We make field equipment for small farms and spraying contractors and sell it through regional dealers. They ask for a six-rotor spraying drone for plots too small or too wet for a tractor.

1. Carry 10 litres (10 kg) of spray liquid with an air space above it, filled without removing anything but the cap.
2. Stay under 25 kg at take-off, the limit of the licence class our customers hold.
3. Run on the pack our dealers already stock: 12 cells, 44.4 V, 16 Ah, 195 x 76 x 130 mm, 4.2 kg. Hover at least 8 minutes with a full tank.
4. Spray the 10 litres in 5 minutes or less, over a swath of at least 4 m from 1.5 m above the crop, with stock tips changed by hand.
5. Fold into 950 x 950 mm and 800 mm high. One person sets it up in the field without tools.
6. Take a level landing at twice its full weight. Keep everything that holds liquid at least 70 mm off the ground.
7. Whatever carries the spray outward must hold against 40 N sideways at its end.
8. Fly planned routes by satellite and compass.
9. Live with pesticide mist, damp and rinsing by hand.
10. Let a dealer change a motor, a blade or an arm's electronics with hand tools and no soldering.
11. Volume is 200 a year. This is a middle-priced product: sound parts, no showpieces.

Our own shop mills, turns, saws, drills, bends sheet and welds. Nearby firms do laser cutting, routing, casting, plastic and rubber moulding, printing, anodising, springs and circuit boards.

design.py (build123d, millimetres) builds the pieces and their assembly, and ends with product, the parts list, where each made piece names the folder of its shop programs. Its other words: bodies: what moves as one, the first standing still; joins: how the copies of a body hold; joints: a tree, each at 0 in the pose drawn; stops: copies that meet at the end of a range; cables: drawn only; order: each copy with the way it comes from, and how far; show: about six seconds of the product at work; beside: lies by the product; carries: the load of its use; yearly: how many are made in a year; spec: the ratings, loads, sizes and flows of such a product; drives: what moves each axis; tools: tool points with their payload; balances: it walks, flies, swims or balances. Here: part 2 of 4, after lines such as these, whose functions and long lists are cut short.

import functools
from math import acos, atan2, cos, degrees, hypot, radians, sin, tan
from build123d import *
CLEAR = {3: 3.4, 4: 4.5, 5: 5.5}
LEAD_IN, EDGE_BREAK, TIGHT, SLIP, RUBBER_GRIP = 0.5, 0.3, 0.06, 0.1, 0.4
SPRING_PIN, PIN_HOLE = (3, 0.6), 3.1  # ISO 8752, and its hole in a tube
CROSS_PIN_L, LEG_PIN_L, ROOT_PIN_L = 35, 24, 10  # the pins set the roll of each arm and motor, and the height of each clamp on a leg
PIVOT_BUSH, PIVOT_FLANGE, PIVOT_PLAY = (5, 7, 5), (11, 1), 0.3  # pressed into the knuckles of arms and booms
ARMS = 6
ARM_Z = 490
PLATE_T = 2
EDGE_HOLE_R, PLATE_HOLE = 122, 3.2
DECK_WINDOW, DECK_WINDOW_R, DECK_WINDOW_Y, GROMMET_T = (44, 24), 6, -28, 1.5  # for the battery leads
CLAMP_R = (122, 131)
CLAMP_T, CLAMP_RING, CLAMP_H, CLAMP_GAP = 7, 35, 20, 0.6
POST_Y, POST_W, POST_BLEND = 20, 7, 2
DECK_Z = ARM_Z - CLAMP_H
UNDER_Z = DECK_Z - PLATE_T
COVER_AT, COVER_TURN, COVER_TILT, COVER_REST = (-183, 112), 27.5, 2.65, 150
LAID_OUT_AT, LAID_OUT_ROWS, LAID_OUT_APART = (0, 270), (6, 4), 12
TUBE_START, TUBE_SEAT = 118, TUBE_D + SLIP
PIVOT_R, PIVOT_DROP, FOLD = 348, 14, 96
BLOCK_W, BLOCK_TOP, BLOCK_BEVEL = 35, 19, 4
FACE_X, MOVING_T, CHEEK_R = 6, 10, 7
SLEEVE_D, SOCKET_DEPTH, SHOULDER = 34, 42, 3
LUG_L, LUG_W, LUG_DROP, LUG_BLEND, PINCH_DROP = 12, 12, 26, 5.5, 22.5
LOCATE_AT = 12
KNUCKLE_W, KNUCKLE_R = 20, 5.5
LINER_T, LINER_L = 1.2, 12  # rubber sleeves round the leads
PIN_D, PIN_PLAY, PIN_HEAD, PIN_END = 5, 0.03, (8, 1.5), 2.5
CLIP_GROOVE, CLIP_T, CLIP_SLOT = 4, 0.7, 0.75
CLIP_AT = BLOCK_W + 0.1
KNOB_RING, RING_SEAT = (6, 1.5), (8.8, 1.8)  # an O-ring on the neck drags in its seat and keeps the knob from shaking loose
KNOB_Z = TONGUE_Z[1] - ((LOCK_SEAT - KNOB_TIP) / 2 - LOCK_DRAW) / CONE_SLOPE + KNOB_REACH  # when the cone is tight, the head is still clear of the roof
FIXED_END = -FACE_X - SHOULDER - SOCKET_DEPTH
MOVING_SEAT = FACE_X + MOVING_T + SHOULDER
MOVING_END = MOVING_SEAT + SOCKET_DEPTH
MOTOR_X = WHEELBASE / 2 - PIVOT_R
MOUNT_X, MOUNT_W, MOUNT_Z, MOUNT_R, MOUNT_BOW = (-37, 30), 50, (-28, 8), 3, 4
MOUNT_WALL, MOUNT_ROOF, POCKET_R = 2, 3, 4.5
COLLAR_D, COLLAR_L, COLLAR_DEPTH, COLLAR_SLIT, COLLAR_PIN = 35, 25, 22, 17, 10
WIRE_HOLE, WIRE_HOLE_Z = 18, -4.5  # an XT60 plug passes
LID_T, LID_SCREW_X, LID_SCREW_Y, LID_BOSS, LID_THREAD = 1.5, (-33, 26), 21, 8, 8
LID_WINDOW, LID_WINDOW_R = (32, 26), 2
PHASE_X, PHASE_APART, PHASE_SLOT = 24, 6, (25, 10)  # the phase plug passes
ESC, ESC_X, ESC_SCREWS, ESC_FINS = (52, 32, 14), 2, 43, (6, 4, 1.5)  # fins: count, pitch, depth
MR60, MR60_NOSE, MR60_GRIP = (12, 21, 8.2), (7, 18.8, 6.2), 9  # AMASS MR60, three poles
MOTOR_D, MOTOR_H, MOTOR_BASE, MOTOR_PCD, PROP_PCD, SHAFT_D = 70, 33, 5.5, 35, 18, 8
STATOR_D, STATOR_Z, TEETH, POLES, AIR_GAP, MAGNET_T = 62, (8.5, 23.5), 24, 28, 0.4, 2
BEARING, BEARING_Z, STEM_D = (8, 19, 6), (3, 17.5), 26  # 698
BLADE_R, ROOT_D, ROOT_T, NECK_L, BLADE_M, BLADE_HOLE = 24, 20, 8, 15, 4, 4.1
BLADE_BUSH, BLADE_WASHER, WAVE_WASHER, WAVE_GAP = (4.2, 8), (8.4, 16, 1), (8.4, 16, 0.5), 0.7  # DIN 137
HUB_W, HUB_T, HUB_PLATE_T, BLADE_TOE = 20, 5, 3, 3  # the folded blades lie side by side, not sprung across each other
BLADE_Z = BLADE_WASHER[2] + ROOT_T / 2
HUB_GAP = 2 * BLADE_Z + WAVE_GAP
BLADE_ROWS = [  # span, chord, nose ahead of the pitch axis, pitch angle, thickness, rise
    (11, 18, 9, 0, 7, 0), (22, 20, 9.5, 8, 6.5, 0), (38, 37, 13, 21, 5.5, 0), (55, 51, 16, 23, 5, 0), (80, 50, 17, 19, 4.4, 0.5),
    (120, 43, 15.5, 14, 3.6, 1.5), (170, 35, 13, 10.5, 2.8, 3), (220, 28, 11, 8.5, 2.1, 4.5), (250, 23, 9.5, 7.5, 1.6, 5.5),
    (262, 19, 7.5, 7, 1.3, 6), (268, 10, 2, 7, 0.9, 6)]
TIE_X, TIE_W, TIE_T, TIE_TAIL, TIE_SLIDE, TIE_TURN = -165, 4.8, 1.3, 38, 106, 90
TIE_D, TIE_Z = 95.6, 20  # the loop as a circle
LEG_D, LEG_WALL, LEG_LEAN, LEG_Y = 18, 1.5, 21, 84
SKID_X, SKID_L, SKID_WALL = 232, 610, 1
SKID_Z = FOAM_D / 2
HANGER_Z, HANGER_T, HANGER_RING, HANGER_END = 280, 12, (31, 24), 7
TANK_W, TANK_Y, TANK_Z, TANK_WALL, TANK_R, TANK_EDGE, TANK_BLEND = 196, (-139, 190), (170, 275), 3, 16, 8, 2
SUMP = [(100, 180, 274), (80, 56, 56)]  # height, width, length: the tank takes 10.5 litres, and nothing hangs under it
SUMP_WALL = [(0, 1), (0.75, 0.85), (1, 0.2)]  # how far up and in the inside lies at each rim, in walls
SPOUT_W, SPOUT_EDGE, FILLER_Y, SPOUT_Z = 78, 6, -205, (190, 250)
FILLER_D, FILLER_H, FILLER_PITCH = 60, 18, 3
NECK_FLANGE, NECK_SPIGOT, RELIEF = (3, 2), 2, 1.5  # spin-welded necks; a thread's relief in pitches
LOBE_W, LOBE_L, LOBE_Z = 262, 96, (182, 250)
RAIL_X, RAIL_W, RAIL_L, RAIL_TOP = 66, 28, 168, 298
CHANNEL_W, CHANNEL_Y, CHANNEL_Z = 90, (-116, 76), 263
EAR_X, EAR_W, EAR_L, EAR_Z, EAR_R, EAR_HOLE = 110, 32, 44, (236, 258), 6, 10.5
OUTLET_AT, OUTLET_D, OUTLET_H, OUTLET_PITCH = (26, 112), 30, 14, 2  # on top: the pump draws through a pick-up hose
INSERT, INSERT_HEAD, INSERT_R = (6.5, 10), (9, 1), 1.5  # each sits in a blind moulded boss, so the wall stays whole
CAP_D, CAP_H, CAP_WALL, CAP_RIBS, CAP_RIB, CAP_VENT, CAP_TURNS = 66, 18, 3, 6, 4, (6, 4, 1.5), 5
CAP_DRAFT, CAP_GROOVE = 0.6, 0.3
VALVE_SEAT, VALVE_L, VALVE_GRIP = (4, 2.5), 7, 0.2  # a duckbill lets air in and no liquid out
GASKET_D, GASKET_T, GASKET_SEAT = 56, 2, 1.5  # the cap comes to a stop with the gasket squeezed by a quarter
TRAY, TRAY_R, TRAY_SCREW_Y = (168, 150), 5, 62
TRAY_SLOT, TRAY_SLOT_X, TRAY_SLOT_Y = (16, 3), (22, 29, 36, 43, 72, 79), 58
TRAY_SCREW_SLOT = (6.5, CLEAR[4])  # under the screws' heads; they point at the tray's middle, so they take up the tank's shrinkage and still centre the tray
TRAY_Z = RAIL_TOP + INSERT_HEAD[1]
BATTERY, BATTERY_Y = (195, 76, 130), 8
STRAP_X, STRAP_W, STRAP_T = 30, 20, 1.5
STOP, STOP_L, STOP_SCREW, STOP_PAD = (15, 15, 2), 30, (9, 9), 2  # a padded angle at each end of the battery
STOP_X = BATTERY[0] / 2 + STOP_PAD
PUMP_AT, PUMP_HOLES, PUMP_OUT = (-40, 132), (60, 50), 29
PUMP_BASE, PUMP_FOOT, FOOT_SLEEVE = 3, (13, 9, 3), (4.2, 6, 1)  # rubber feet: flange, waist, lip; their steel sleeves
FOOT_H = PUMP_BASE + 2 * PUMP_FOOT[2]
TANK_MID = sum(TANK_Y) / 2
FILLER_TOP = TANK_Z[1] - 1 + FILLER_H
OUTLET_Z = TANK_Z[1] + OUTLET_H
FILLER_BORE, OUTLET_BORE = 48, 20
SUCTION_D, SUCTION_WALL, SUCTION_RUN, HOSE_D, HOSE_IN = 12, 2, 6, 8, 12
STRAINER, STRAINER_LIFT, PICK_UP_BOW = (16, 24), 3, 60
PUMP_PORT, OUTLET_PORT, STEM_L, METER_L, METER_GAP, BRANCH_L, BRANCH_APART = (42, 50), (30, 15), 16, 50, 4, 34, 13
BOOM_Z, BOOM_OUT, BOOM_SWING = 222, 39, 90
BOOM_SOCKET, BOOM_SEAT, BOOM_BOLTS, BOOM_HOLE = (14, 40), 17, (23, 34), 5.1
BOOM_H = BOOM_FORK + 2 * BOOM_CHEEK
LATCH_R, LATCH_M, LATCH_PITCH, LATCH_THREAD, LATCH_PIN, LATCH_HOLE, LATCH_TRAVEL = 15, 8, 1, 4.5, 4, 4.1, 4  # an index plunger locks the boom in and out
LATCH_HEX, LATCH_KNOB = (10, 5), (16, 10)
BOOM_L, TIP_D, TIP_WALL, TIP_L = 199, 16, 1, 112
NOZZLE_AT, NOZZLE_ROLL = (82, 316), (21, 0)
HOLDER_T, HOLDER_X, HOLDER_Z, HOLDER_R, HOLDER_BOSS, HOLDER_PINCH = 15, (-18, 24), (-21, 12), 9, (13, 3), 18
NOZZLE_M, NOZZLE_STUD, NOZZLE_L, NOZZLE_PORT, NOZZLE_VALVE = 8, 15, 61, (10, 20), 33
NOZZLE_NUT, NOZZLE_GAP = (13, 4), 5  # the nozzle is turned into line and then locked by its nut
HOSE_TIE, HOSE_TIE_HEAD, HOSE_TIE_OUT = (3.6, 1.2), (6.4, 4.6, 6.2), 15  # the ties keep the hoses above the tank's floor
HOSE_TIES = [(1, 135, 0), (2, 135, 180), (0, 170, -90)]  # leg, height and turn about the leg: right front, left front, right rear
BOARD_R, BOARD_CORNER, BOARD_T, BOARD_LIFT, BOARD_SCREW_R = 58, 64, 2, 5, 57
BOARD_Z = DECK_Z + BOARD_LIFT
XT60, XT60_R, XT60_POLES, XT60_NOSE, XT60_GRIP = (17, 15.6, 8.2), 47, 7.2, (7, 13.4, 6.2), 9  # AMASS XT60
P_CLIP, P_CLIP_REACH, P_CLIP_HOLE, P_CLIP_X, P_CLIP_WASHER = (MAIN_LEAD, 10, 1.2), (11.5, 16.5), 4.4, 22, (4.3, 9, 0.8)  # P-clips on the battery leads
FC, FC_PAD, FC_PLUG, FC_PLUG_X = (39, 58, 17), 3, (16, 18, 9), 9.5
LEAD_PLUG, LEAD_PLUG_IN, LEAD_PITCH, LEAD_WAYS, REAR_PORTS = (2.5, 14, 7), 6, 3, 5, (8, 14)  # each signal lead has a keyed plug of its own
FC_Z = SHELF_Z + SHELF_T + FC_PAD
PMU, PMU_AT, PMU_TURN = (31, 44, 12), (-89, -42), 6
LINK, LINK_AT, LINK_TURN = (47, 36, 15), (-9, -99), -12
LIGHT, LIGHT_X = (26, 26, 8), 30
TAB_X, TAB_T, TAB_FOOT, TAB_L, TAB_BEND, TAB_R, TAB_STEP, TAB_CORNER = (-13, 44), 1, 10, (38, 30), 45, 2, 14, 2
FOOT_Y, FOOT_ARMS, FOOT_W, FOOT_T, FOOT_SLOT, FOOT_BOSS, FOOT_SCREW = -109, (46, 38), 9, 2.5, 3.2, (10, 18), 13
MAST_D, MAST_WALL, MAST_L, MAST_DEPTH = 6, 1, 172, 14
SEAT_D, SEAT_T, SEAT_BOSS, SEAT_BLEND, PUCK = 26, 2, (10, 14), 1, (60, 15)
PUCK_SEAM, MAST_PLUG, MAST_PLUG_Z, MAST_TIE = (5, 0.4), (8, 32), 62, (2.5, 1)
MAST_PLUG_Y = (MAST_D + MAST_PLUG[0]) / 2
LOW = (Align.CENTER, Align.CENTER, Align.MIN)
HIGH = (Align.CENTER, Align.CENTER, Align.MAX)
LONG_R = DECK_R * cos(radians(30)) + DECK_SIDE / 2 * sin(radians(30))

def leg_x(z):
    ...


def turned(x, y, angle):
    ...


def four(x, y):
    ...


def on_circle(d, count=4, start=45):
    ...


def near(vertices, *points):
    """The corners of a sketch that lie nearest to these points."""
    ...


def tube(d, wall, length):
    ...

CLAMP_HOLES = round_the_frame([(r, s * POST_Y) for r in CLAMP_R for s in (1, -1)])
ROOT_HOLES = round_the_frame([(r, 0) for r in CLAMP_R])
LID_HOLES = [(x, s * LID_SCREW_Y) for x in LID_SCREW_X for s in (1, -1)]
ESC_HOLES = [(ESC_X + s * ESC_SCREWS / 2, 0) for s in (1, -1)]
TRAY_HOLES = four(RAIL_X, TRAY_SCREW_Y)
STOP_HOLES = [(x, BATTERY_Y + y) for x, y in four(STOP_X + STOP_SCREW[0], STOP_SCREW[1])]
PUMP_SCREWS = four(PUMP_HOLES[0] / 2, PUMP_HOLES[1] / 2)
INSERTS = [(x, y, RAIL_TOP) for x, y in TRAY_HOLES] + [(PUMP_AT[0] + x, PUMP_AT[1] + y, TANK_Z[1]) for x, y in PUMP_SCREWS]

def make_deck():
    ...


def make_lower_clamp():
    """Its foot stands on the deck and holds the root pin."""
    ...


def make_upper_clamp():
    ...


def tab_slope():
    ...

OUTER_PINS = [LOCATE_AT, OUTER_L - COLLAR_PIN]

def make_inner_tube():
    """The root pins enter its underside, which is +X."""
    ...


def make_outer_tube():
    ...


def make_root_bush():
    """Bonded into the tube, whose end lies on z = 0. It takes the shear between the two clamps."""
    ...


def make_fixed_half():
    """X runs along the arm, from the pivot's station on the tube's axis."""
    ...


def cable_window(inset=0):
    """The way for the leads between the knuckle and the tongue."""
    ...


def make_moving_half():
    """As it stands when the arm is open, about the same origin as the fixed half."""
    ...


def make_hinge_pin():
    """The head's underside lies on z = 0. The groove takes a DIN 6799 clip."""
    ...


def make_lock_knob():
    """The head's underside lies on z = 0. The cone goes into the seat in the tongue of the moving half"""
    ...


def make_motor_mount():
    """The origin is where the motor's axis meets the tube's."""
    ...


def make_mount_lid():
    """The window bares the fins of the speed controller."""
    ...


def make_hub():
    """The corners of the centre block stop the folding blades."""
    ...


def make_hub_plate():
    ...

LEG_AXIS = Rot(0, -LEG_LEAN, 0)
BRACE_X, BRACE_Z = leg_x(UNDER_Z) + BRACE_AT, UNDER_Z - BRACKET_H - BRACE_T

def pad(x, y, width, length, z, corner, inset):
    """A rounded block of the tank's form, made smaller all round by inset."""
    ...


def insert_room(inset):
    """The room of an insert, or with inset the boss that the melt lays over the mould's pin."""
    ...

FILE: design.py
@functools.cache
def tank_form(inset=0):
    """The tank's outside, or with inset its inside. It stands as in the product."""
    length = TANK_Y[1] - TANK_Y[0]
    with BuildPart() as sump:
        for (z, w, l), (up, inward) in zip([(TANK_Z[0] + 10, TANK_W - 10, length - 10), *SUMP], SUMP_WALL):
            with BuildSketch(Plane((0, TANK_MID, z + up * inset))):
                RectangleRounded(w - 2 * inward * inset, l - 2 * inward * inset, TANK_R + 4 - inward * inset)
        loft(ruled=True)
        fillet([e for e in sump.edges() if e.bounding_box().size.Z < 0.01 and e.center().Z < TANK_Z[0]], TANK_EDGE - inset)
    with BuildPart() as spout:
        with BuildSketch(Plane.XY.offset(TANK_Z[1] - 1 - inset)):
            with Locations((0, (FILLER_Y + TANK_Y[0]) / 2)):
                Rectangle(SPOUT_W - 2 * inset, TANK_Y[0] - FILLER_Y)
            with Locations((0, TANK_Y[0])):
                Rectangle(SPOUT_W - 2 * inset, 2 * TANK_R + 2 * inset)
            with Locations((0, FILLER_Y)):
                Circle(SPOUT_W / 2 - inset)
        extrude(amount=SPOUT_Z[0] - TANK_Z[1] - 20)
        slope = Vector(0, SPOUT_Z[1] - SPOUT_Z[0], TANK_Y[0] - FILLER_Y + SPOUT_W / 2)
        split(bisect_by=Plane((0, TANK_Y[0], SPOUT_Z[0]), z_dir=slope).offset(inset))
        fillet([e for e in spout.edges() if e.center().Y < TANK_Y[0] + TANK_R - 1 and abs((e % 0.5).Z) < 0.9], SPOUT_EDGE - inset)
    with BuildPart() as form:
        with BuildSketch(Plane((0, TANK_MID, TANK_Z[0] + inset))):
            RectangleRounded(TANK_W - 2 * inset, length - 2 * inset, TANK_R - inset)
        extrude(amount=TANK_Z[1] - TANK_Z[0] - 2 * inset)
        fillet(form.edges().filter_by(Axis.Z, reverse=True), TANK_EDGE - inset)
        add(pad(0, sum(CHANNEL_Y) / 2, CHANNEL_W, CHANNEL_Y[1] - CHANNEL_Y[0], (CHANNEL_Z, RAIL_TOP + 20), 6, -inset), mode=Mode.SUBTRACT)
        fillet(form.edges(Select.NEW), TANK_WALL + 1 - inset)
        add(sump.part)
        bumps = [spout.part, pad(0, 0, LOBE_W, LOBE_L, LOBE_Z, TANK_EDGE, inset)]
        bumps += [pad(side * RAIL_X, 0, RAIL_W, RAIL_L, (CHANNEL_Z - 20, RAIL_TOP), 7, inset) for side in (1, -1)]
        bumps += [pad(x * (1 - EAR_W / 2 / EAR_X), y, 2 * EAR_W, EAR_L, EAR_Z, EAR_R, inset) for x, y in four(EAR_X, LEG_Y)]
        for bump in bumps:
            add(bump)
            fillet(form.edges(Select.NEW), TANK_BLEND + inset)
        with Locations(*[(x, y, sum(EAR_Z) / 2) for x, y in four(EAR_X, LEG_Y)]):
            Cylinder(EAR_HOLE / 2 + inset, EAR_Z[1] - EAR_Z[0], mode=Mode.SUBTRACT)
        with Locations(*INSERTS):
            add(insert_room(inset), mode=Mode.SUBTRACT)
    return form.part


def make_tank():
    with BuildPart() as tank:
        add(tank_form())
        add(tank_form(TANK_WALL), mode=Mode.SUBTRACT)
        with Locations((0, FILLER_Y, FILLER_TOP - FILLER_H)):
            Cylinder(FILLER_BORE / 2 + NECK_SPIGOT, 4 * TANK_WALL, mode=Mode.SUBTRACT)
        with Locations((*OUTLET_AT, TANK_Z[1])):
            Cylinder(OUTLET_BORE / 2 + NECK_SPIGOT, 4 * TANK_WALL, mode=Mode.SUBTRACT)
    return tank.part


def tank_neck(d, pitch, height, bore):
    """The sealing face lies on z = 0; the flange is welded to the tank, in whose wall the spigot stands."""
    with BuildPart() as neck:
        with BuildSketch(Plane.XZ) as profile:
            shoulder, root, rim, spigot = NECK_FLANGE[1] - height, d / 2 - 2 * pitch / 3, d / 2 + NECK_FLANGE[0], bore / 2 + NECK_SPIGOT
            Polygon((bore / 2, 0), (bore / 2, -height - TANK_WALL), (spigot, -height - TANK_WALL), (spigot, -height), (rim, -height), (rim, shoulder), (root, shoulder),
                    (root, shoulder + RELIEF * pitch), (d / 2, shoulder + RELIEF * pitch), (d / 2, 0), align=None)
            chamfer(near(profile.vertices(), (d / 2, 0)), pitch / 2)
        revolve(axis=Axis.Z)
    return neck.part


def make_filler_neck():
    return tank_neck(FILLER_D, FILLER_PITCH, FILLER_H, FILLER_BORE)


def make_outlet_neck():
    return tank_neck(OUTLET_D, OUTLET_PITCH, OUTLET_H, OUTLET_BORE)


def make_filler_cap():
    """The sealing face lies on z = 0."""
    with BuildPart() as cap:
        with BuildSketch(Plane.XZ) as profile:
            rim, draft, nipple = CAP_WALL - CAP_H, tan(radians(CAP_DRAFT)), CAP_WALL + CAP_VENT[1]
            groove, run_out = FILLER_D / 2 + CAP_GROOVE, -RELIEF * FILLER_PITCH
            Polygon((CAP_VENT[2] / 2 + nipple * draft, VALVE_SEAT[1]), (VALVE_SEAT[0] / 2, VALVE_SEAT[1]), (VALVE_SEAT[0] / 2, 0),
                    (GASKET_D / 2, 0), (GASKET_D / 2, -GASKET_SEAT), (groove, -GASKET_SEAT), (groove, run_out), (FILLER_D / 2, run_out),
                    (FILLER_D / 2, rim), (CAP_D / 2, rim), (CAP_D / 2 - 2 * CAP_H * draft, CAP_WALL), (CAP_VENT[0] / 2, CAP_WALL), (CAP_VENT[0] / 2 - 0.2, nipple),
                    (CAP_VENT[2] / 2, nipple), align=None)
            fillet(near(profile.vertices(), (CAP_D / 2, CAP_WALL)), 1.5)
        revolve(axis=Axis.Z)
        with PolarLocations(CAP_D / 2, CAP_RIBS, 90):
            with Locations((0, 0, rim)):
                Cone(CAP_RIB / 2, CAP_RIB / 2 - 0.6, CAP_H - 2, align=LOW)
    return cap.part


def make_cap_gasket():
    return tube(GASKET_D + RUBBER_GRIP, (GASKET_D + RUBBER_GRIP - FILLER_BORE) / 2, GASKET_T)


def make_battery_tray():
    with BuildPart() as tray:
        with BuildSketch() as outline:
            RectangleRounded(*TRAY, TRAY_R)
            with Locations((0, BATTERY_Y)):
                RectangleRounded(2 * (STOP_X + STOP[0]), STOP_L, 2)
            fillet(near(outline.vertices(), *[(x, BATTERY_Y + y) for x, y in four(TRAY[0] / 2, STOP_L / 2)]), TRAY_R)
            with Locations(*STOP_HOLES):
                Circle(PLATE_HOLE / 2, mode=Mode.SUBTRACT)
            with Locations(*[p for x in TRAY_SLOT_X for p in four(x, TRAY_SLOT_Y)]):
                SlotOverall(*TRAY_SLOT, rotation=90, mode=Mode.SUBTRACT)
            with Locations(*[(x, BATTERY_Y + y) for x, y in four(STRAP_X, (BATTERY[1] + STRAP_T) / 2)]):
                SlotCenterToCenter(STRAP_W, TRAY_SLOT[1], mode=Mode.SUBTRACT)
            with Locations(*[Pos(x, y) * Rot(0, 0, degrees(atan2(y, x))) for x, y in TRAY_HOLES]):
                SlotOverall(*TRAY_SCREW_SLOT, mode=Mode.SUBTRACT)
        extrude(amount=PLATE_T)
    return tray.part


def make_battery_stop():
    """Its corner lies along Y; the battery is on the side of -X."""
    with BuildPart() as stop:
        with BuildSketch(Plane.XZ):
            Rectangle(STOP[0], STOP[2], align=Align.MIN)
            Rectangle(STOP[2], STOP[1], align=Align.MIN)
        extrude(amount=STOP_L / 2, both=True)
        with Locations(*[(STOP_SCREW[0], s * STOP_SCREW[1]) for s in (1, -1)]):
            Hole(CLEAR[3] / 2)
    return stop.part


# ---------------------------------------------------------------- bought units

def make_motor_base():
    with BuildPart() as base:
        Cylinder(MOTOR_D / 2, MOTOR_BASE, align=LOW)
        chamfer(base.edges().sort_by(Axis.Z)[0], 2.5)
        Cylinder(STEM_D / 2, STATOR_Z[1], align=LOW)
        Hole(BEARING[1] / 2 - 1)
        Cylinder(BEARING[1] / 2, BEARING_Z[0] + BEARING[2], align=LOW, mode=Mode.SUBTRACT)
        with Locations((0, 0, BEARING_Z[1])):
            Cylinder(BEARING[1] / 2, BEARING[2], align=LOW, mode=Mode.SUBTRACT)
        with Locations(*on_circle(MOTOR_PCD)):
            Hole(4 / 2)
        with BuildSketch():
            with PolarLocations(PHASE_X + 1, 4):
                SlotOverall(18, 8, rotation=90)
        extrude(amount=MOTOR_BASE, mode=Mode.SUBTRACT)
    return base.part


def make_motor_stator():
    stack = STATOR_Z[1] - STATOR_Z[0]
    with BuildPart() as stator:
        with BuildSketch(Plane.XY.offset(STATOR_Z[0])):
            Circle(STEM_D / 2 + 6)
            with PolarLocations(STATOR_D / 2 - 1.1, TEETH):
                Rectangle(2, 6)
                Rectangle(12, 2.5, align=(Align.MAX, Align.CENTER))
            Circle(STEM_D / 2, mode=Mode.SUBTRACT)
        extrude(amount=stack)
        with Locations((0, 0, sum(STATOR_Z) / 2)):
            with PolarLocations(PHASE_X, TEETH):
                Box(9, 4.8, stack + 4)  # the coils
    return stator.part


def make_motor_bell():
    magnet = STATOR_D / 2 + AIR_GAP
    ring, rim = magnet + MAGNET_T, MOTOR_D / 2
    with BuildPart() as bell:
        with BuildSketch(Plane.XZ):
            Polygon((0, 1), (5.5, 1), (5.5, BEARING_Z[0]), (SHAFT_D / 2, BEARING_Z[0]), (SHAFT_D / 2, STATOR_Z[1]), (5.5, STATOR_Z[1]), (5.5, 25), (12, 25), (14, 28),
                    (magnet, 27), (ring, 25), (ring, MOTOR_BASE + 0.5), (rim - 0.5, MOTOR_BASE + 0.5), (rim, MOTOR_BASE + 1), (rim, 24), (rim - 0.5, 24.5), (rim, 25),
                    (rim, 27.5), (rim - 2.5, 30), (17, 31), (15, MOTOR_H), (SHAFT_D / 2 - 0.01, MOTOR_H), (SHAFT_D / 2 - 0.01, MOTOR_H + 4), (0, MOTOR_H + 4), align=None)
        revolve(axis=Axis.Z)
        with Locations((0, 0, sum(STATOR_Z) / 2)):
            with PolarLocations(magnet, POLES):
                Box(MAGNET_T + 0.2, 5.6, STATOR_Z[1] - STATOR_Z[0], align=(Align.MIN, Align.CENTER, Align.CENTER))
        with BuildSketch(Plane.XY.offset(26)):
            with PolarLocations(27, 8, 22.5):
                RectangleRounded(12, 13, 3)
        extrude(amount=MOTOR_H, mode=Mode.SUBTRACT)
        with Locations(*on_circle(PROP_PCD)):
            Hole(3 / 2)
    return bell.part


def make_motor_bearing():
    return tube(BEARING[1], (BEARING[1] - BEARING[0]) / 2, BEARING[2])


def aerofoil(span, chord, nose, pitch, thick, rise):
    """A cambered section across the blade; its nose points to +Y."""
    points = []
    for k in range(14):
        turn = radians(360 * k / 14)
        back = (1 - cos(turn)) / 2
        slim = min(span / 55, 1)
        y, z = nose - chord * back, thick / 2 * sin(turn) * (1 + slim * (0.35 - 0.9 * back)) + slim * 0.16 * chord * back * (1 - back)
        y, z = turned(y, z, pitch)
        points.append((span, y, z + rise))
    return Wire([Edge.make_spline(points, periodic=True, parameters=list(range(15)))])


def blade_row(place):
    """The row at a place between two of the blade's rows, on a smooth curve through all of them."""
    k = min(int(place), len(BLADE_ROWS) - 2)
    t, rows = place - k, [BLADE_ROWS[min(max(k + i, 0), len(BLADE_ROWS) - 1)] for i in (-1, 0, 1, 2)]
    return [b + t * ((c - a) + t * ((2 * a - 5 * b + 4 * c - d) + t * (3 * (b - c) + d - a))) / 2 for a, b, c, d in zip(*rows)]


@functools.cache
def make_blade_ccw():
    """The pivot stands on the origin, the span lies along X."""
    with BuildPart() as blade:
        with BuildSketch():
            Circle(ROOT_D / 2 - 0.01)
            Rectangle(NECK_L, ROOT_D, align=(Align.MIN, Align.CENTER))
            Circle((BLADE_BUSH[1] + SLIP) / 2, mode=Mode.SUBTRACT)
        extrude(amount=ROOT_T / 2, both=True)
        add(Solid.make_loft([aerofoil(*blade_row(k / 3)) for k in range(3 * len(BLADE_ROWS) - 2)]))
    return blade.part


def make_blade_cw():
    with BuildPart() as blade:
        add(make_blade_ccw())
        mirror(about=Plane.XZ, mode=Mode.REPLACE)
    return blade.part


def make_blade_tie():
    """A releasable tie round the tube, whose axis is X, and both blades."""
    with BuildPart() as tie:
        with BuildSketch(Plane.YZ):
            with Locations((0, TIE_Z)):
                Circle(TIE_D / 2 + TIE_T)
                Circle(TIE_D / 2, mode=Mode.SUBTRACT)
            with Locations((0, TIE_Z - (TIE_D + TIE_T) / 2)):
                Rectangle(8, 5, align=(Align.CENTER, Align.MAX))
                Rectangle(TIE_T, TIE_TAIL, align=(Align.CENTER, Align.MAX), rotation=35)
        extrude(amount=TIE_W / 2, both=True)
    return tie.part


def case(size, corner, edge=1):
    with BuildPart() as box:
        with BuildSketch():
            RectangleRounded(size[0], size[1], corner)
        extrude(amount=size[2])
        fillet(box.edges().group_by(Axis.Z)[-1], edge)
    return box.part


def make_speed_controller():
    """The socket for the motor's plug lies on its top and looks along -X."""
    with BuildPart() as esc:
        add(case(ESC, 2))
        with GridLocations(ESC_SCREWS, 0, 2, 1):
            Cylinder(3 / 2, 6, align=LOW, mode=Mode.SUBTRACT)
        with GridLocations(0, ESC_FINS[1], 1, ESC_FINS[0]):
            Box(LID_WINDOW[0], ESC_FINS[1] / 2, ESC_FINS[2], align=LOW, mode=Mode.SUBTRACT)
        with BuildSketch(Plane((ESC[0] / 2 - MR60[0], 0, ESC[2] + MR60[2] / 2 - 0.5), x_dir=(0, 1, 0), z_dir=(1, 0, 0))):
            Rectangle(MR60[1], MR60[2] + 1)
        extrude(amount=MR60[0])
        with BuildSketch(Plane((ESC[0] / 2 - MR60[0], 0, ESC[2] + MR60[2] / 2), x_dir=(0, 1, 0), z_dir=(1, 0, 0))):
            add(xt60_face(*MR60_NOSE[1:]))
        extrude(amount=MR60_NOSE[0], mode=Mode.SUBTRACT)
    return esc.part


def make_phase_plug():
    """Its nose points to +X from the origin."""
    with BuildPart() as plug:
        with BuildSketch(Plane.YZ):
            RectangleRounded(MR60[1], MR60[2] - SLIP, 2)
        extrude(amount=-MR60_GRIP)
        with BuildSketch(Plane.YZ):
            add(xt60_face(MR60_NOSE[1], MR60_NOSE[2] + TIGHT))
        extrude(amount=MR60_NOSE[0])
    return plug.part


def lead_socket(length=LEAD_PLUG_IN, tight=0):
    """The keyed room of a lead's plug, from its mouth on the origin toward +Y."""
    with BuildPart() as room:
        with BuildSketch(Plane.XZ) as section:
            Rectangle(LEAD_PLUG[0], LEAD_PLUG[2] + tight)
            chamfer(section.vertices().group_by(Axis.Y)[-1], 0.6)
        extrude(amount=-length)
    return room.part


def make_lead_plug():
    """Its back is on the origin, its nose points to +Y."""
    return lead_socket(LEAD_PLUG[1], TIGHT)


def make_flight_controller():
    with BuildPart() as fc:
        add(case(FC, 3))
        with Locations(*[(s * FC_PLUG_X, -FC[1] / 2, FC[2] / 2) for s in (1, -1)]):
            Box(FC_PLUG[0] - 2, 10, FC_PLUG[2] - 3, mode=Mode.SUBTRACT)
        with Locations(*[Pos(x, FC[1] / 2, FC[2] / 2) * Rot(0, 0, 180) for x in REAR_PORTS]):
            add(lead_socket(), mode=Mode.SUBTRACT)
    return fc.part


def make_controller_pad():
    return case((FC[0] - 4, FC[1] - 4, FC_PAD), 3, 0.3)


def make_signal_plug():
    """Its nose points to +Y from the origin."""
    with BuildPart() as plug:
        Box(*FC_PLUG, align=(Align.CENTER, Align.MAX, Align.CENTER))
        fillet(plug.edges().filter_by(Axis.Y), 1)
        Box(FC_PLUG[0] - 2, 5, FC_PLUG[2] - 3 + TIGHT, align=(Align.CENTER, Align.MIN, Align.CENTER))
        with Locations((0, 3 - FC_PLUG[1], FC_PLUG[2] / 2)):
            Box(8, 4, 2)
        with Locations((0, -FC_PLUG[1], 0)):
            with GridLocations(LEAD_PITCH, 0, LEAD_WAYS, 1):
                add(lead_socket(), mode=Mode.SUBTRACT)
    return plug.part


ANTENNA_PORT = Pos(PMU[0] / 2, -PMU[1] / 4, PMU[2] / 2) * Rot(0, 0, 90)


def make_power_unit():
    with BuildPart() as unit:
        add(case(PMU, 3))
        with Locations(ANTENNA_PORT):
            add(lead_socket(), mode=Mode.SUBTRACT)
    return unit.part


def make_radio_link():
    with BuildPart() as link:
        add(case(LINK, 2))
        with Locations(*[(x, -LINK[1] / 2, LINK[2] / 2) for x in (-4, 8)]):
            Box(8, 8, 3, mode=Mode.SUBTRACT)
    return link.part


def make_status_light():
    return case(LIGHT, 3)


def make_antenna():
    with BuildPart() as puck:
        with BuildSketch(Plane.XZ):
            with BuildLine():
                Polyline((0, PUCK[1]), (0, 0), (PUCK[0] / 2 - 5, 0))
                ThreePointArc((PUCK[0] / 2 - 5, 0), (PUCK[0] / 2, 5), (PUCK[0] / 2 - 4, 10))
                RadiusArc((PUCK[0] / 2 - 4, 10), (0, PUCK[1]), -80)
            make_face()
            with Locations((PUCK[0] / 2, PUCK_SEAM[0])):
                Rectangle(2 * PUCK_SEAM[1], PUCK_SEAM[1], mode=Mode.SUBTRACT)  # where the two shells meet
        revolve(axis=Axis.Z)
        with Locations((0, -PUCK[0] / 2, 5)):
            Box(7, 10, 6)  # the cable's outlet
    return puck.part


def make_antenna_connector():
    """A mated pair of round plugs along Z."""
    r, half = MAST_PLUG[0] / 2, MAST_PLUG[1] / 2
    with BuildPart() as pair:
        with BuildSketch(Plane.XZ):
            Polygon((0, -half), (r / 2, -half), (r, r - half), (r, half - r), (r / 2, half), (0, half), align=None)
        revolve(axis=Axis.Z)
    return pair.part


def make_mast_tie():
    """It goes round the mast, on the origin, and the connector in front of it."""
    width, thick = MAST_TIE
    with BuildPart() as tie:
        for grown, mode in ((thick, Mode.ADD), (0, Mode.SUBTRACT)):
            with BuildSketch(mode=Mode.PRIVATE) as loop:
                with BuildLine():
                    CenterArc((0, 0), MAST_D / 2 + grown, 0, 180)
                    CenterArc((0, -MAST_PLUG_Y), MAST_PLUG[0] / 2 + grown, 172, 196)
                make_hull()
            extrude(loop.sketch, amount=width / 2, both=True, mode=mode)
        with Locations((0, -MAST_PLUG_Y - MAST_PLUG[0] / 2 - thick / 2, 0)):
            Box(5, 4, 4.7, align=(Align.CENTER, Align.MAX, Align.CENTER))  # its head
    return tie.part


def xt60_face(width, height):
    """The keyed section of an XT60 housing."""
    with BuildSketch() as face:
        Rectangle(width, height)
        chamfer(face.vertices().group_by(Axis.X)[0], height / 3.5)
    return face.sketch


def make_xt60_socket():
    """Its mouth looks along +X, its back is on the origin."""
    with BuildPart() as part:
        with BuildSketch(Plane.YZ):
            add(xt60_face(*XT60[1:]))
        extrude(amount=XT60[0])
        with BuildSketch(Plane.YZ.offset(XT60[0])):
            add(xt60_face(*XT60_NOSE[1:]))
        extrude(amount=-XT60_NOSE[0], mode=Mode.SUBTRACT)
    return part.part


def make_xt60_plug():
    with BuildPart() as plug:
        with BuildSketch(Plane.YZ):
            add(xt60_face(*XT60[1:]))
        extrude(amount=XT60_GRIP)
        with BuildSketch(Plane.YZ):
            add(xt60_face(XT60_NOSE[1], XT60_NOSE[2] + TIGHT))
        extrude(amount=-XT60_NOSE[0])
        with Locations(*[(x, 1, XT60[2] / 2) for x in (2.5, 4.5, 6.5)]):
            Box(1, 9, 1, mode=Mode.SUBTRACT)
    return plug.part


def make_inline_connector():
    """A mated pair of XT60 housings along X."""
    with BuildPart() as pair:
        with BuildSketch(Plane.YZ):
            add(xt60_face(*XT60[1:]))
        extrude(amount=12, both=True)
    return pair.part


def make_fuse_holder():
    return case((24, 17, 14), 4, 3)


def make_main_connector():
    """A mated pair of AS250 housings along Z."""
    with BuildPart() as pair:
        with BuildSketch(Plane.XZ):
            Polygon((0, -24), (5, -24), (7.5, -19), (7.5, -0.4), (7, 0), (7.5, 0.4), (7.5, 19), (5, 24), (0, 24), align=None)
        revolve(axis=Axis.Z)
    return pair.part


def make_deck_grommet():
    """It lines the window of the deck, whose underside is z = 0."""
    with BuildPart() as grommet:
        with BuildSketch(Plane.XY.offset(-GROMMET_T)):
            RectangleRounded(*[size + 2 * GROMMET_T for size in DECK_WINDOW], DECK_WINDOW_R + GROMMET_T)
            RectangleRounded(*[size - 2 * GROMMET_T for size in DECK_WINDOW], DECK_WINDOW_R - GROMMET_T, mode=Mode.SUBTRACT)
        extrude(amount=PLATE_T + 2 * GROMMET_T)
        with BuildSketch():
            Rectangle(2 * DECK_WINDOW[0], 2 * DECK_WINDOW[1])
            RectangleRounded(*DECK_WINDOW, DECK_WINDOW_R, mode=Mode.SUBTRACT)
        extrude(amount=PLATE_T, mode=Mode.SUBTRACT)
    return grommet.part


def make_hinge_grommet():
    """A round rubber sleeve, drawn as it lies in the window of the moving half."""
    with BuildPart() as grommet:
        with BuildSketch(Plane.YZ.offset(FACE_X)):
            add(cable_window(-RUBBER_GRIP / 2))
            add(cable_window(LINER_T - RUBBER_GRIP / 2), mode=Mode.SUBTRACT)
        extrude(amount=MOVING_T + SHOULDER)
    return grommet.part


def make_mount_grommet():
    return tube(WIRE_HOLE + RUBBER_GRIP, LINER_T, LINER_L)


def make_lead_clip():
    """A P-clip: its screw stands on the origin, and the lead runs along Y on the side of -X."""
    (d, width, thick), (reach, end) = P_CLIP, P_CLIP_REACH
    with BuildPart() as clip:
        with BuildSketch(Plane.XZ):
            with Locations((-reach, d / 2 + thick)):
                Circle(d / 2 + thick)
            with Locations((-reach, 0)):
                Rectangle(end, 2 * thick, align=(Align.MIN, Align.MIN))
            with Locations((-reach, d / 2 + thick)):
                Circle(d / 2, mode=Mode.SUBTRACT)
        extrude(amount=width / 2, both=True)
        fillet(clip.edges().filter_by(Axis.Z).group_by(Axis.X)[-1], 0.4 * width)
        Hole(P_CLIP_HOLE / 2)
    return clip.part


def make_battery():
    with BuildPart() as pack:
        Box(*BATTERY, align=LOW)
        fillet(pack.edges(), 4)
    return pack.part


def make_stop_pad():
    """It is stuck on the stop's face, and keeps the metal off the cells."""
    with BuildPart() as cushion:
        Box(STOP_PAD, STOP_L, STOP[1], align=(Align.MAX, Align.CENTER, Align.MIN))
    return cushion.part


def make_battery_strap():
    """It goes over the battery and under the tray, whose top is z = 0."""
    with BuildPart() as strap:
        with BuildSketch(Plane.YZ) as loop:
            with Locations((0, -PLATE_T - STRAP_T)):
                Rectangle(BATTERY[1] + 2 * STRAP_T, BATTERY[2] + PLATE_T + 2 * STRAP_T, align=(Align.CENTER, Align.MIN))
            fillet(loop.vertices().group_by(Axis.Y)[-1], 4 + STRAP_T)
        extrude(amount=STRAP_W / 2, both=True)
        with BuildSketch(Plane.YZ) as inside:
            with Locations((0, -PLATE_T)):
                Rectangle(BATTERY[1], BATTERY[2] + PLATE_T, align=(Align.CENTER, Align.MIN))
            fillet(inside.vertices().group_by(Axis.Y)[-1], 4)
        extrude(amount=STRAP_W / 2, both=True, mode=Mode.SUBTRACT)
    return strap.part


def make_pump():
    """Its base lies on z = 0; the head with the two ports is toward +Y."""
    with BuildPart() as pump:
        with BuildSketch():
            RectangleRounded(PUMP_HOLES[0] + PUMP_FOOT[0], PUMP_HOLES[1] + PUMP_FOOT[0], 5)
            with Locations(*PUMP_SCREWS):
                Circle(PUMP_FOOT[1] / 2, mode=Mode.SUBTRACT)
        extrude(amount=PUMP_BASE)
        Box(30, 50, 12, align=LOW)
        with Locations((0, -5, PUMP_OUT)):
            Cylinder(23, 70, rotation=(90, 0, 0))
        with Locations(Pos(0, 30, PUMP_OUT) * Rot(-90, 0, 0)):
            add(case((50, 50, 36), 10, 4))
        for side, hose in ((1, SUCTION_D), (-1, HOSE_D)):
            with Locations(Plane((0, PUMP_PORT[1], PUMP_OUT), z_dir=(side, 0, 0))):
                Cylinder(hose / 2 + 4, PUMP_PORT[0], align=LOW)
                with Locations((0, 0, PUMP_PORT[0])):
                    Cylinder(hose / 2, STEM_L, align=HIGH, mode=Mode.SUBTRACT)
    return pump.part


def make_pump_foot():
    """A rubber grommet in the pump's base; it stands on z = 0."""
    flange, waist, lip = PUMP_FOOT
    with BuildPart() as foot:
        add(tube(flange, (flange - FOOT_SLEEVE[1]) / 2, FOOT_H))
        with Locations((0, 0, lip)):
            add(tube(flange, (flange - waist) / 2, PUMP_BASE), mode=Mode.SUBTRACT)
    return foot.part


def make_foot_sleeve():
    """The screw clamps it on the insert, and the rubber only lies round it."""
    bore, d, thick = FOOT_SLEEVE
    with BuildPart() as part:
        Cylinder(d / 2, FOOT_H, align=LOW)
        with Locations((0, 0, FOOT_H)):
            Cylinder(PUMP_FOOT[0] / 2 - 1, thick, align=LOW)
        Hole(bore / 2)
    return part.part


def make_tank_outlet():
    """A screw cap with seal, a push-in port below and a push-in elbow that looks along +X; the sealing face is z = 0."""
    with BuildPart() as outlet:
        with Locations((0, 0, 3)):
            Cylinder(OUTLET_D / 2 + 3, OUTLET_H, align=HIGH)
        Cylinder(OUTLET_D / 2, OUTLET_H, align=HIGH, mode=Mode.SUBTRACT)
        Cylinder(8.5, STEM_L, align=HIGH)
        Cylinder(SUCTION_D / 2, STEM_L, align=HIGH, mode=Mode.SUBTRACT)
        Cylinder(9, 25, align=LOW)
        with Locations(Plane.YZ * Pos(0, OUTLET_PORT[1])):
            Cylinder(8.5, OUTLET_PORT[0], align=LOW)
            Cylinder(4.5, OUTLET_PORT[0], align=LOW, mode=Mode.SUBTRACT)
            with Locations((0, 0, OUTLET_PORT[0])):
                Cylinder(SUCTION_D / 2, STEM_L, align=HIGH, mode=Mode.SUBTRACT)
        Cylinder(4.5, 21, align=LOW, mode=Mode.SUBTRACT)
    return outlet.part

def make_pick_up_hose():
    """It stands as in the product: from the outlet down to its weighted strainer in the sump."""
    top = Vector(*OUTLET_AT, OUTLET_Z)
    foot = Vector(0, TANK_MID, SUMP[-1][0] + TANK_WALL + STRAINER_LIFT)
    start, end, bow = top - (0, 0, OUTLET_H + 2 * TANK_WALL), foot + (0, 0, STRAINER[1]), Vector(0, 0, PICK_UP_BOW)
    with BuildPart() as hose:
        with BuildLine() as path:
            Line(top, start)
            Bezier(start, start - bow, end + bow, end)
        with BuildSketch(Plane(top)):
            Circle((SUCTION_D + TIGHT) / 2)
            Circle(SUCTION_D / 2 - SUCTION_WALL, mode=Mode.SUBTRACT)
        sweep(path=path.wire())
        with Locations(foot):
            add(tube(STRAINER[0], (STRAINER[0] - SUCTION_D) / 2 + SUCTION_WALL + 0.1, STRAINER[1] + 2))
            with Locations((0, 0, 5)):
                Cylinder(4, 2 * STRAINER[0], rotation=(90, 0, 0), mode=Mode.SUBTRACT)  # its windows, without their mesh
    return hose.part


def make_vent_valve():
    """Its collar's top lies on z = 0, and the lips hang down."""
    d = VALVE_SEAT[0] + VALVE_GRIP
    with BuildPart() as valve:
        Cylinder(d / 2, VALVE_L, align=HIGH)
        with BuildSketch(Plane.XZ):
            Polygon((-d, 0), (-d, -1), (-0.5, -VALVE_L), (0.5, -VALVE_L), (d, -1), (d, 0), align=None)
        extrude(amount=d, both=True, mode=Mode.INTERSECT)
        Cylinder(CAP_VENT[2] / 2, VALVE_L - 2, align=HIGH, mode=Mode.SUBTRACT)
        Box(0.3, CAP_VENT[2], VALVE_L, align=HIGH, mode=Mode.SUBTRACT)
    return valve.part


def make_hose_branch():
    """Its stem points to -Z from the origin; the two ports look along +Z."""
    with BuildPart() as branch:
        Cylinder((HOSE_D + TIGHT) / 2, STEM_L, align=HIGH)
        with BuildSketch():
            SlotCenterToCenter(BRANCH_APART, HOSE_D + 5)
        extrude(amount=BRANCH_L)
        chamfer(branch.faces().filter_by(Plane.XY).sort_by(Axis.Z)[1].outer_wire().edges(), 2)
        with Locations((0, 0, 8)):
            Cylinder(2.5, STEM_L + 8, align=HIGH, mode=Mode.SUBTRACT)
            Box(BRANCH_APART, 5, 5, mode=Mode.SUBTRACT)
            with GridLocations(BRANCH_APART, 0, 2, 1):
                Cylinder(2.5, BRANCH_L, align=LOW, mode=Mode.SUBTRACT)
        with Locations(*[(s * BRANCH_APART / 2, 0, BRANCH_L) for s in (1, -1)]):
            Cylinder(HOSE_D / 2, HOSE_IN, align=HIGH, mode=Mode.SUBTRACT)
    return branch.part


def make_flow_meter():
    """It lies along X from the origin, with a port in each end."""
    with BuildPart() as meter:
        with Locations((METER_L / 2, 0, 0)):
            Cylinder(15, 22)
        with Locations(Plane.YZ):
            Cylinder(8.5, METER_L, align=LOW)
            Cylinder(SUCTION_D / 2, STEM_L, align=LOW, mode=Mode.SUBTRACT)
            Hole(4.5)
            with Locations((0, 0, METER_L)):
                Cylinder(SUCTION_D / 2, STEM_L, align=HIGH, mode=Mode.SUBTRACT)
    return meter.part


def make_pump_hose():
    """It joins the flow meter to the pump, and keeps the pump's shaking off it."""
    return tube(SUCTION_D + TIGHT, SUCTION_WALL + TIGHT / 2, 2 * STEM_L + METER_GAP)


def make_suction_hose():
    """It stands as in the product, pushed into the outlet and the flow meter."""
    along = Vector(1, 0, 0)
    start, end = (outlet * Pos(OUTLET_PORT[0], 0, OUTLET_PORT[1])).position, (meter * Pos(METER_L, 0, 0)).position
    with BuildPart() as hose:
        with BuildLine() as path:
            Line(start - along * STEM_L, start + along * SUCTION_RUN)
            bow = TangentArc(start + along * SUCTION_RUN, end + along * SUCTION_RUN, tangent=along)
            Line(bow @ 1, end - along * STEM_L)
        with BuildSketch(Plane(start - along * STEM_L, z_dir=along)):
            Circle((SUCTION_D + TIGHT) / 2)
            Circle(SUCTION_D / 2 - SUCTION_WALL, mode=Mode.SUBTRACT)
        sweep(path=path.wire())
    return hose.part


def make_nozzle():
    """The stud points to +Z from its seat; the hose runs through along Y, the anti-drip valve looks along +X."""
    with BuildPart() as nozzle:
        Cylinder(NOZZLE_M / 2, NOZZLE_STUD, align=LOW)
        Cylinder(9, NOZZLE_L, align=HIGH)
        with Locations((0, 0, -NOZZLE_PORT[0])):
            Cylinder(7, 2 * NOZZLE_PORT[1], rotation=(90, 0, 0))
        with Locations(Plane.YZ * Pos(0, -NOZZLE_VALVE)):
            Cylinder(8, 14, align=LOW)
            with Locations((0, 0, 11)):
                Cylinder(11, 10, align=LOW)
        with Locations((0, 0, -NOZZLE_PORT[0])):
            Cylinder(4, 2 * NOZZLE_PORT[1], rotation=(90, 0, 0), mode=Mode.SUBTRACT)
            Cylinder(2.5, NOZZLE_L, align=HIGH, mode=Mode.SUBTRACT)
    return nozzle.part


def make_nozzle_cap(lean=0):
    """A bayonet cap with a flat-fan tip, which leans so far toward +Y; the nozzle's end lies on z = 0."""
    with BuildPart() as cap:
        with BuildSketch(Plane.XY.offset(-7)):
            Circle(13)
            RectangleRounded(40, 9, 2)
        extrude(amount=13)
        with Locations(Pos(0, 0, -3) * Rot(lean, 0, 0)):
            Cylinder(6, 9, align=HIGH)
            Cylinder(0.6, 9, align=HIGH, mode=Mode.SUBTRACT)
        Cylinder(9, 6, align=LOW, mode=Mode.SUBTRACT)
        Cylinder(2, 4, align=HIGH, mode=Mode.SUBTRACT)
    return cap.part


def make_latch_body():
    """An index plunger; its hexagon seats on z = 0."""
    with BuildPart() as body:
        with BuildSketch():
            RegularPolygon(LATCH_HEX[0] / 2, 6, major_radius=False, rotation=30)
        extrude(amount=LATCH_HEX[1])
        Cylinder(LATCH_M / 2, LATCH_THREAD, align=HIGH)
        Hole((LATCH_PIN + TIGHT) / 2)
    return body.part


def make_latch_pin():
    """Drawn out, as the spring in the body holds it."""
    r, low, tip, pin = LATCH_KNOB[0] / 2, LATCH_HEX[1], -LATCH_THREAD - LATCH_TRAVEL, (LATCH_PIN - PIN_PLAY) / 2
    with BuildPart() as plunger:
        with BuildSketch(Plane.XZ) as profile:
            Polygon((0, tip), (pin, tip), (pin, low), (0.6 * r, low), (0.6 * r, low + 0.3 * LATCH_KNOB[1]), (r, low + 0.6 * LATCH_KNOB[1]),
                    (r, low + LATCH_KNOB[1]), (0, low + LATCH_KNOB[1]), align=None)
            chamfer(near(profile.vertices(), (pin, tip)), LEAD_IN)
            fillet(near(profile.vertices(), (r, low + LATCH_KNOB[1])), 2)
        revolve(axis=Axis.Z)
    return plunger.part


def make_pivot_bush():
    """Its flange seats on z = 0."""
    bore, d, length = PIVOT_BUSH
    with BuildPart() as bush:
        Cylinder(d / 2, length - PIVOT_FLANGE[1], align=HIGH)
        Cylinder(PIVOT_FLANGE[0] / 2, PIVOT_FLANGE[1], align=LOW)
        rims = bush.edges().filter_by(GeomType.CIRCLE).sort_by(Axis.Z)
        chamfer([rims[0], rims[-1]], EDGE_BREAK)
        Hole(bore / 2)
    return bush.part


def make_hose_plug():
    with BuildPart() as plug:
        Cylinder((HOSE_D + TIGHT) / 2, HOSE_IN, align=HIGH)
        Cylinder(5, 4, align=LOW)
    return plug.part


def make_hose_tie():
    """It goes round the leg, whose axis is Z, and crosses over to go round the hose, which lies along X. The twist in the crossing is left out"""
    width, thick = HOSE_TIE
    with BuildPart() as tie:
        for plane, d in ((Plane.XY, LEG_D), (Plane((0, -HOSE_TIE_OUT, 0), z_dir=(1, 0, 0)), HOSE_D)):
            with BuildSketch(plane):
                Circle(d / 2 + thick)
                Circle(d / 2, mode=Mode.SUBTRACT)
            extrude(amount=width / 2, both=True)
        with Locations((0, (LEG_D + thick) / 2, 0)):
            Box(*HOSE_TIE_HEAD, align=(Align.CENTER, Align.MIN, Align.CENTER))
    return tie.part


def make_tube_plug(d, wall):
    with BuildPart() as plug:
        Cylinder(d / 2, 2, align=LOW)
        fillet(plug.edges().sort_by(Axis.Z)[-1], 1)
        Cylinder((d + TIGHT) / 2 - wall, 10, align=HIGH)
        Cylinder(d / 2 - wall - 1.2, 10, align=HIGH, mode=Mode.SUBTRACT)
    return plug.part


def make_tank_insert():
    """A blind insert; its knurl and grooves are left off"""
    with BuildPart() as insert:
        Cylinder(INSERT_HEAD[0] / 2, INSERT_HEAD[1], align=LOW)
        add(insert_room(0))
        with Locations((0, 0, INSERT_HEAD[1])):
            Cylinder(4 / 2, INSERT[1], align=HIGH, mode=Mode.SUBTRACT)
    return insert.part


# ---------------------------------------------------------------- standard parts

KEY = {3: 2.5, 4: 3, 5: 4}


def make_cap_screw(m, length):
    """ISO 4762"""
    with BuildPart() as screw:
        Cylinder({3: 5.5, 4: 7, 5: 8.5}[m] / 2, m, align=LOW)
        Cylinder(m / 2, length, align=HIGH)
        with BuildSketch(Plane.XY.offset(m)):
            RegularPolygon(KEY[m] / 2, 6, major_radius=False)
        extrude(amount=-0.55 * m, mode=Mode.SUBTRACT)
    return screw.part


def make_button_screw(m, length):
    """ISO 7380"""
    with BuildPart() as screw:
        with BuildSketch(Plane.XZ):
            with BuildLine():
                Polyline((0.4 * m, 0.55 * m), (0, 0.55 * m), (0, -length), (m / 2, -length), (m / 2, 0), (0.95 * m, 0), (0.95 * m, 0.08 * m))
                RadiusArc((0.95 * m, 0.08 * m), (0.4 * m, 0.55 * m), -m)
            make_face()
        revolve(axis=Axis.Z)
        with BuildSketch(Plane.XY.offset(0.55 * m)):
            RegularPolygon(KEY[m] * 0.4, 6, major_radius=False)
        extrude(amount=-0.35 * m, mode=Mode.SUBTRACT)
    return screw.part


def make_set_screw(m, length):
    """ISO 4026"""
    with BuildPart() as screw:
        Cylinder(m / 2, length, align=HIGH)
        with BuildSketch():
            RegularPolygon(m / 4, 6, major_radius=False)
        extrude(amount=-m / 2, mode=Mode.SUBTRACT)
    return screw.part


def make_lock_nut(m):
    """ISO 10511"""
    flats, body, high = {3: (5.5, 2.4, 4), 5: (8, 4.7, 6.2)}[m]
    with BuildPart() as nut:
        with BuildSketch():
            RegularPolygon(flats / 2, 6, major_radius=False)
        extrude(amount=body)
        Cylinder(flats / 2 - 0.2, high, align=LOW)
        Hole(m / 2)
    return nut.part


def make_thin_nut(m, flats, high):
    """ISO 4035"""
    with BuildPart() as nut:
        with BuildSketch():
            RegularPolygon(flats / 2, 6, major_radius=False)
        extrude(amount=high)
        Hole(m / 2)
    return nut.part


def make_washer(bore, d, thick):
    return tube(d, (d - bore) / 2, thick)


def make_spring_pin(length):
    """ISO 8752, as it sits in its hole."""
    d, wall = SPRING_PIN
    with BuildPart() as pin:
        Cylinder(d / 2, length)
        chamfer(pin.edges().filter_by(GeomType.CIRCLE), wall / 2)
        Hole(d / 2 - wall)
        Box(d, 0.6 * wall, length, align=(Align.MIN, Align.CENTER, Align.CENTER), mode=Mode.SUBTRACT)
    return pin.part


def make_knob_ring():
    with BuildPart() as ring:
        Torus(sum(KNOB_RING) / 2, KNOB_RING[1] / 2)
    return ring.part


def make_pin_clip():
    """DIN 6799"""
    with BuildPart() as clip:
        add(make_washer(CLIP_GROOVE, 9, CLIP_T))
        Box(9, 3.3, 2 * CLIP_T, align=(Align.MIN, Align.CENTER, Align.CENTER), mode=Mode.SUBTRACT)
    return clip.part


# ---------------------------------------------------------------- places

FLIP = Rot(180, 0, 0)
ALONG_X = Rot(0, 90, 0)
ALONG_Y = Rot(-90, 0, 0)
NEAR_SIDE = Rot(90, 0, 0)
WORLD = Pos(0, 0, 0)
EACH = range(ARMS)

arm = [Rot(0, 0, 360 / ARMS * k) * Pos(0, 0, ARM_Z) for k in EACH]
hinge = [a * Pos(PIVOT_R, 0, 0) for a in arm]
outer = [h * Pos(0, 0, -PIVOT_DROP) * Rot(0, FOLD, 0) * Pos(0, 0, PIVOT_DROP) for h in hinge]
mount = [o * Pos(MOTOR_X, 0, 0) for o in outer]
motor = [m * Pos(0, 0, MOUNT_Z[1]) for m in mount]
hub = [m * Pos(0, 0, MOTOR_H) for m in motor]
blade = [[h * Pos(0, s * BLADE_R, HUB_T + BLADE_Z) * Rot(0, 0, 180 + s * BLADE_TOE) for s in (1, -1)] for h in hub]
phase_plug = [m * Pos(ESC_X + ESC[0] / 2 - MR60[0], 0, MOUNT_Z[0] + ESC[2] + MR60[2] / 2) for m in mount]
socket_at = [Rot(0, 0, 360 / ARMS * k) * Pos(XT60_R, 0, BOARD_Z + BOARD_T + XT60[2] / 2) for k in EACH]
plug_at = [s * Pos(XT60[0], 0, 0) for s in socket_at]

SIDES = (Rot(0, 0, 0), Rot(0, 0, 180))  # right, left
legs = [side * Pos(0, s * LEG_Y, 0) for side in SIDES for s in (1, -1)]  # right rear, right front, left front, left rear
tee = [p * Pos(SKID_X, 0, SKID_Z) * LEG_AXIS for p in legs]
bracket = [p * Pos(leg_x(UNDER_Z), 0, UNDER_Z) for p in legs]
hanger = [p * Pos(leg_x(HANGER_Z), 0, HANGER_Z) for p in legs]
brace = [Pos(0, s * LEG_Y, BRACE_Z) for s in (-1, 1)]  # front, rear
lead_clip = [brace[0] * side * Pos(P_CLIP_X, 0, 0) * FLIP for side in SIDES]
skid = [side * Pos(SKID_X, 0, SKID_Z) * LEG_AXIS * ALONG_Y for side in SIDES]
fork = [p * Pos(leg_x(BOOM_Z), 0, BOOM_Z) for p in legs[1:3]]
BOOM_X = leg_x(BOOM_Z) + BOOM_OUT
boom = [Pos(s * BOOM_X, -LEG_Y, BOOM_Z) for s in (1, -1)]
knuckle = [boom[0], boom[1] * Rot(0, 180, 0)]
holder = [[b * Pos(0, y, 0) * Rot(0, -s * roll, 0) for y, roll in zip(NOZZLE_AT, NOZZLE_ROLL)] for b, s in zip(boom, (1, -1))]
nozzle = [[h * Pos(0, 0, HOLDER_Z[0] - NOZZLE_GAP) * side for h in pair] for pair, side in zip(holder, SIDES[::-1])]
latch = [f * Pos(BOOM_OUT - LATCH_R, 0, BOOM_H / 2) for f in fork]
hose_tie = [legs[k] * Pos(leg_x(z), 0, z) * LEG_AXIS * Rot(0, 0, turn) for k, z, turn in HOSE_TIES]
TIP_START = BOOM_SEAT + BOOM_L

fc = Pos(0, 0, FC_Z)
signal_plug = [fc * Pos(s * FC_PLUG_X, -FC[1] / 2, FC[2] / 2) for s in (1, -1)]
power_unit = Pos(*PMU_AT, DECK_Z) * Rot(0, 0, PMU_TURN)
LEAD_PORTS = [(0, 1), (0, 2), (1, -2), (1, -1), (1, 1), (0, -1), (1, 0), (0, -2), (0, 0)]  # signal plug and way: the six arms, power unit, radio link, light
lead_port = [signal_plug[i] * Pos(n * LEAD_PITCH, -FC_PLUG[1], 0) for i, n in LEAD_PORTS]
lead_port += [fc * Pos(x, FC[1] / 2, FC[2] / 2) * Rot(0, 0, 180) for x in REAR_PORTS] + [power_unit * ANTENNA_PORT]  # pump, flow meter, antenna
lead_plug = [p * Pos(0, LEAD_PLUG_IN - LEAD_PLUG[1], 0) for p in lead_port]
link = Pos(*LINK_AT, DECK_Z) * Rot(0, 0, LINK_TURN)
tab = Pos(0, -LONG_R, UNDER_Z)
light = tab * Location(tab_slope()) * Pos(LIGHT_X, 2 - TAB_L[1] + LIGHT[1] / 2, 0)
inline = [Pos(37, 92, DECK_Z + 24) * Rot(0, 0, -50), Pos(-64, 32, DECK_Z + 24) * Rot(0, 0, 45)]
fuse = Pos(127, -38, DECK_Z) * Rot(0, 0, 30)
main = [Pos(107, -134, 284) * Rot(-12, 0, 0), Pos(124, -132, 280) * Rot(-16, 0, 0)]
battery = Pos(0, BATTERY_Y, TRAY_Z + PLATE_T)
cap = Pos(0, FILLER_Y, FILLER_TOP + GASKET_SEAT)
battery_stop = [battery * side * Pos(STOP_X, 0, 0) for side in SIDES]
pump = Pos(*PUMP_AT, TANK_Z[1] + INSERT_HEAD[1] + PUMP_FOOT[2])
pump_foot = [pump * Pos(x, y, -PUMP_FOOT[2]) for x, y in PUMP_SCREWS]
outlet = Pos(*OUTLET_AT, OUTLET_Z)
branch = pump * Pos(-PUMP_PORT[0], PUMP_PORT[1], PUMP_OUT) * Rot(0, -90, 0)
meter = pump * Pos(PUMP_PORT[0] + METER_GAP, PUMP_PORT[1], PUMP_OUT)

REST_EDGE = (CLAMP_R[1] + CLAMP_T / 2) * cos(radians(30)) + (POST_Y + POST_W / 2) * sin(radians(30))
COVER_Z = ARM_Z + CLAMP_H
rest = Rot(0, 0, COVER_REST) * Pos(REST_EDGE, 0, COVER_Z)
cover = rest * Rot(0, COVER_TILT, 0) * rest.inverse() * Pos(*COVER_AT, COVER_Z) * Rot(0, 0, COVER_TURN)
mast = cover * Pos(0, FOOT_Y, PLATE_T)
mast_plug = mast * Pos(0, -MAST_PLUG_Y, MAST_PLUG_Z)
laid_out = [Pos(*LAID_OUT_AT, 3) * p * FLIP for p in GridLocations(LAID_OUT_APART, LAID_OUT_APART, *LAID_OUT_ROWS).local_locations]
MAST_TOP = FOOT_BOSS[1] - MAST_DEPTH + MAST_L + 2 * SEAT_T

if __name__ == "__main__":
    cap_screw, button_screw, set_screw = (functools.cache(f) for f in (make_cap_screw, make_button_screw, make_set_screw))
    once = functools.cache(lambda make, *sizes: make(*sizes))
    assembly = Compound(children=[
        Pos(0, 0, UNDER_Z) * make_deck(),  # Deck-1
        Pos(0, DECK_WINDOW_Y, UNDER_Z) * make_deck_grommet(),  # Deck grommet-1
        *[a * Pos(r, 0, 0) * FLIP * once(make_lower_clamp) for a in arm for r in CLAMP_R],  # Lower clamp
        *[Pos(x, y, UNDER_Z + ROOT_PIN_L / 2) * once(make_spring_pin, ROOT_PIN_L) for x, y in ROOT_HOLES],  # Root pin
        *[a * Pos(r, 0, 0) * once(make_upper_clamp) for a in arm for r in CLAMP_R],  # Upper clamp
        *[Pos(x, y, UNDER_Z) * FLIP * cap_screw(3, 30) for x, y in CLAMP_HOLES],  # Clamp screw
        *[a * Pos(TUBE_START, 0, 0) * ALONG_X * once(make_inner_tube) for a in arm],  # Inner tube
        *[a * Pos(TUBE_START, 0, 0) * ALONG_X * once(make_root_bush) for a in arm],  # Root bush
        *[h * once(make_fixed_half) for h in hinge],  # Fixed half
        *[o * once(make_moving_half) for o in outer],  # Moving half
        *[h * Pos(0, BLOCK_W / 2, -PIVOT_DROP) * ALONG_Y * once(make_hinge_pin) for h in hinge],  # Hinge pin
        *[h * Pos(0, BLOCK_W / 2 - CLIP_AT - (CLIP_SLOT - CLIP_T) / 2, -PIVOT_DROP) * NEAR_SIDE * Rot(0, 0, 180) * once(make_pin_clip) for h in hinge],  # Pin clip
        *[o * Pos(0, 0, -PIVOT_DROP) * side * Pos(0, 0, KNUCKLE_W / 2) * once(make_pivot_bush) for o in outer for side in (ALONG_Y, NEAR_SIDE)],  # Hinge bush
        *[o * once(make_hinge_grommet) for o in outer],  # Hinge grommet
        *[h * Pos(0, 0, BLOCK_TOP - RING_SEAT[1] / 2) * once(make_knob_ring) for h in hinge],  # Knob ring
        *[h * Pos(0, 0, KNOB_Z) * once(make_lock_knob) for h in hinge],  # Lock knob
        *[p * Pos(x, -LUG_W / 2, -PINCH_DROP) * NEAR_SIDE * cap_screw(3, 12) for k in EACH for p, x in ((hinge[k], FIXED_END + LUG_L / 2), (outer[k], MOVING_END - LUG_L / 2), (mount[k], MOUNT_X[0] - COLLAR_L + LUG_L / 2))],  # Pinch screw
        *[h * Pos(FIXED_END + SOCKET_DEPTH - LOCATE_AT, SLEEVE_D / 2, 0) * ALONG_Y * cap_screw(3, 40) for h in hinge],  # Cross bolt
        *[h * Pos(FIXED_END + SOCKET_DEPTH - LOCATE_AT, -SLEEVE_D / 2, 0) * NEAR_SIDE * once(make_lock_nut, 3) for h in hinge],  # Cross nut
        *[o * Pos(MOVING_SEAT + x, 0, 0) * ALONG_Y * once(make_spring_pin, CROSS_PIN_L) for o in outer for x in OUTER_PINS],  # Cross pin
        *[o * Pos(MOVING_SEAT, 0, 0) * ALONG_X * once(make_outer_tube) for o in outer],  # Outer tube
        *[m * once(make_motor_mount) for m in mount],  # Motor mount
        *[m * Pos(MOUNT_X[0] - LINER_L / 2, 0, WIRE_HOLE_Z) * ALONG_X * once(make_mount_grommet) for m in mount],  # Mount grommet
        *[m * Pos(0, 0, MOUNT_Z[0] - LID_T) * once(make_mount_lid) for m in mount],  # Mount lid
        *[m * Pos(x, y, MOUNT_Z[0] - LID_T) * FLIP * button_screw(3, 6) for m in mount for x, y in LID_HOLES + ESC_HOLES],  # Lid screw
        *[m * Pos(ESC_X, 0, MOUNT_Z[0]) * once(make_speed_controller) for m in mount],  # Speed controller
        *[p * once(make_phase_plug) for p in phase_plug],  # Phase plug
        *[m * once(make_motor_base) for m in motor],  # Motor base
        *[m * once(make_motor_stator) for m in motor],  # Motor stator
        *[m * Pos(0, 0, z) * once(make_motor_bearing) for m in motor for z in BEARING_Z],  # Motor bearing
        *[m * once(make_motor_bell) for m in motor],  # Motor bell
        *[m * Pos(x, y, -MOUNT_ROOF) * FLIP * cap_screw(4, 8) for m in motor for x, y in on_circle(MOTOR_PCD)],  # Motor screw
        *[h * once(make_hub) for h in hub],  # Hub
        *[h * Pos(0, 0, HUB_T + HUB_GAP) * once(make_hub_plate) for h in hub],  # Hub plate
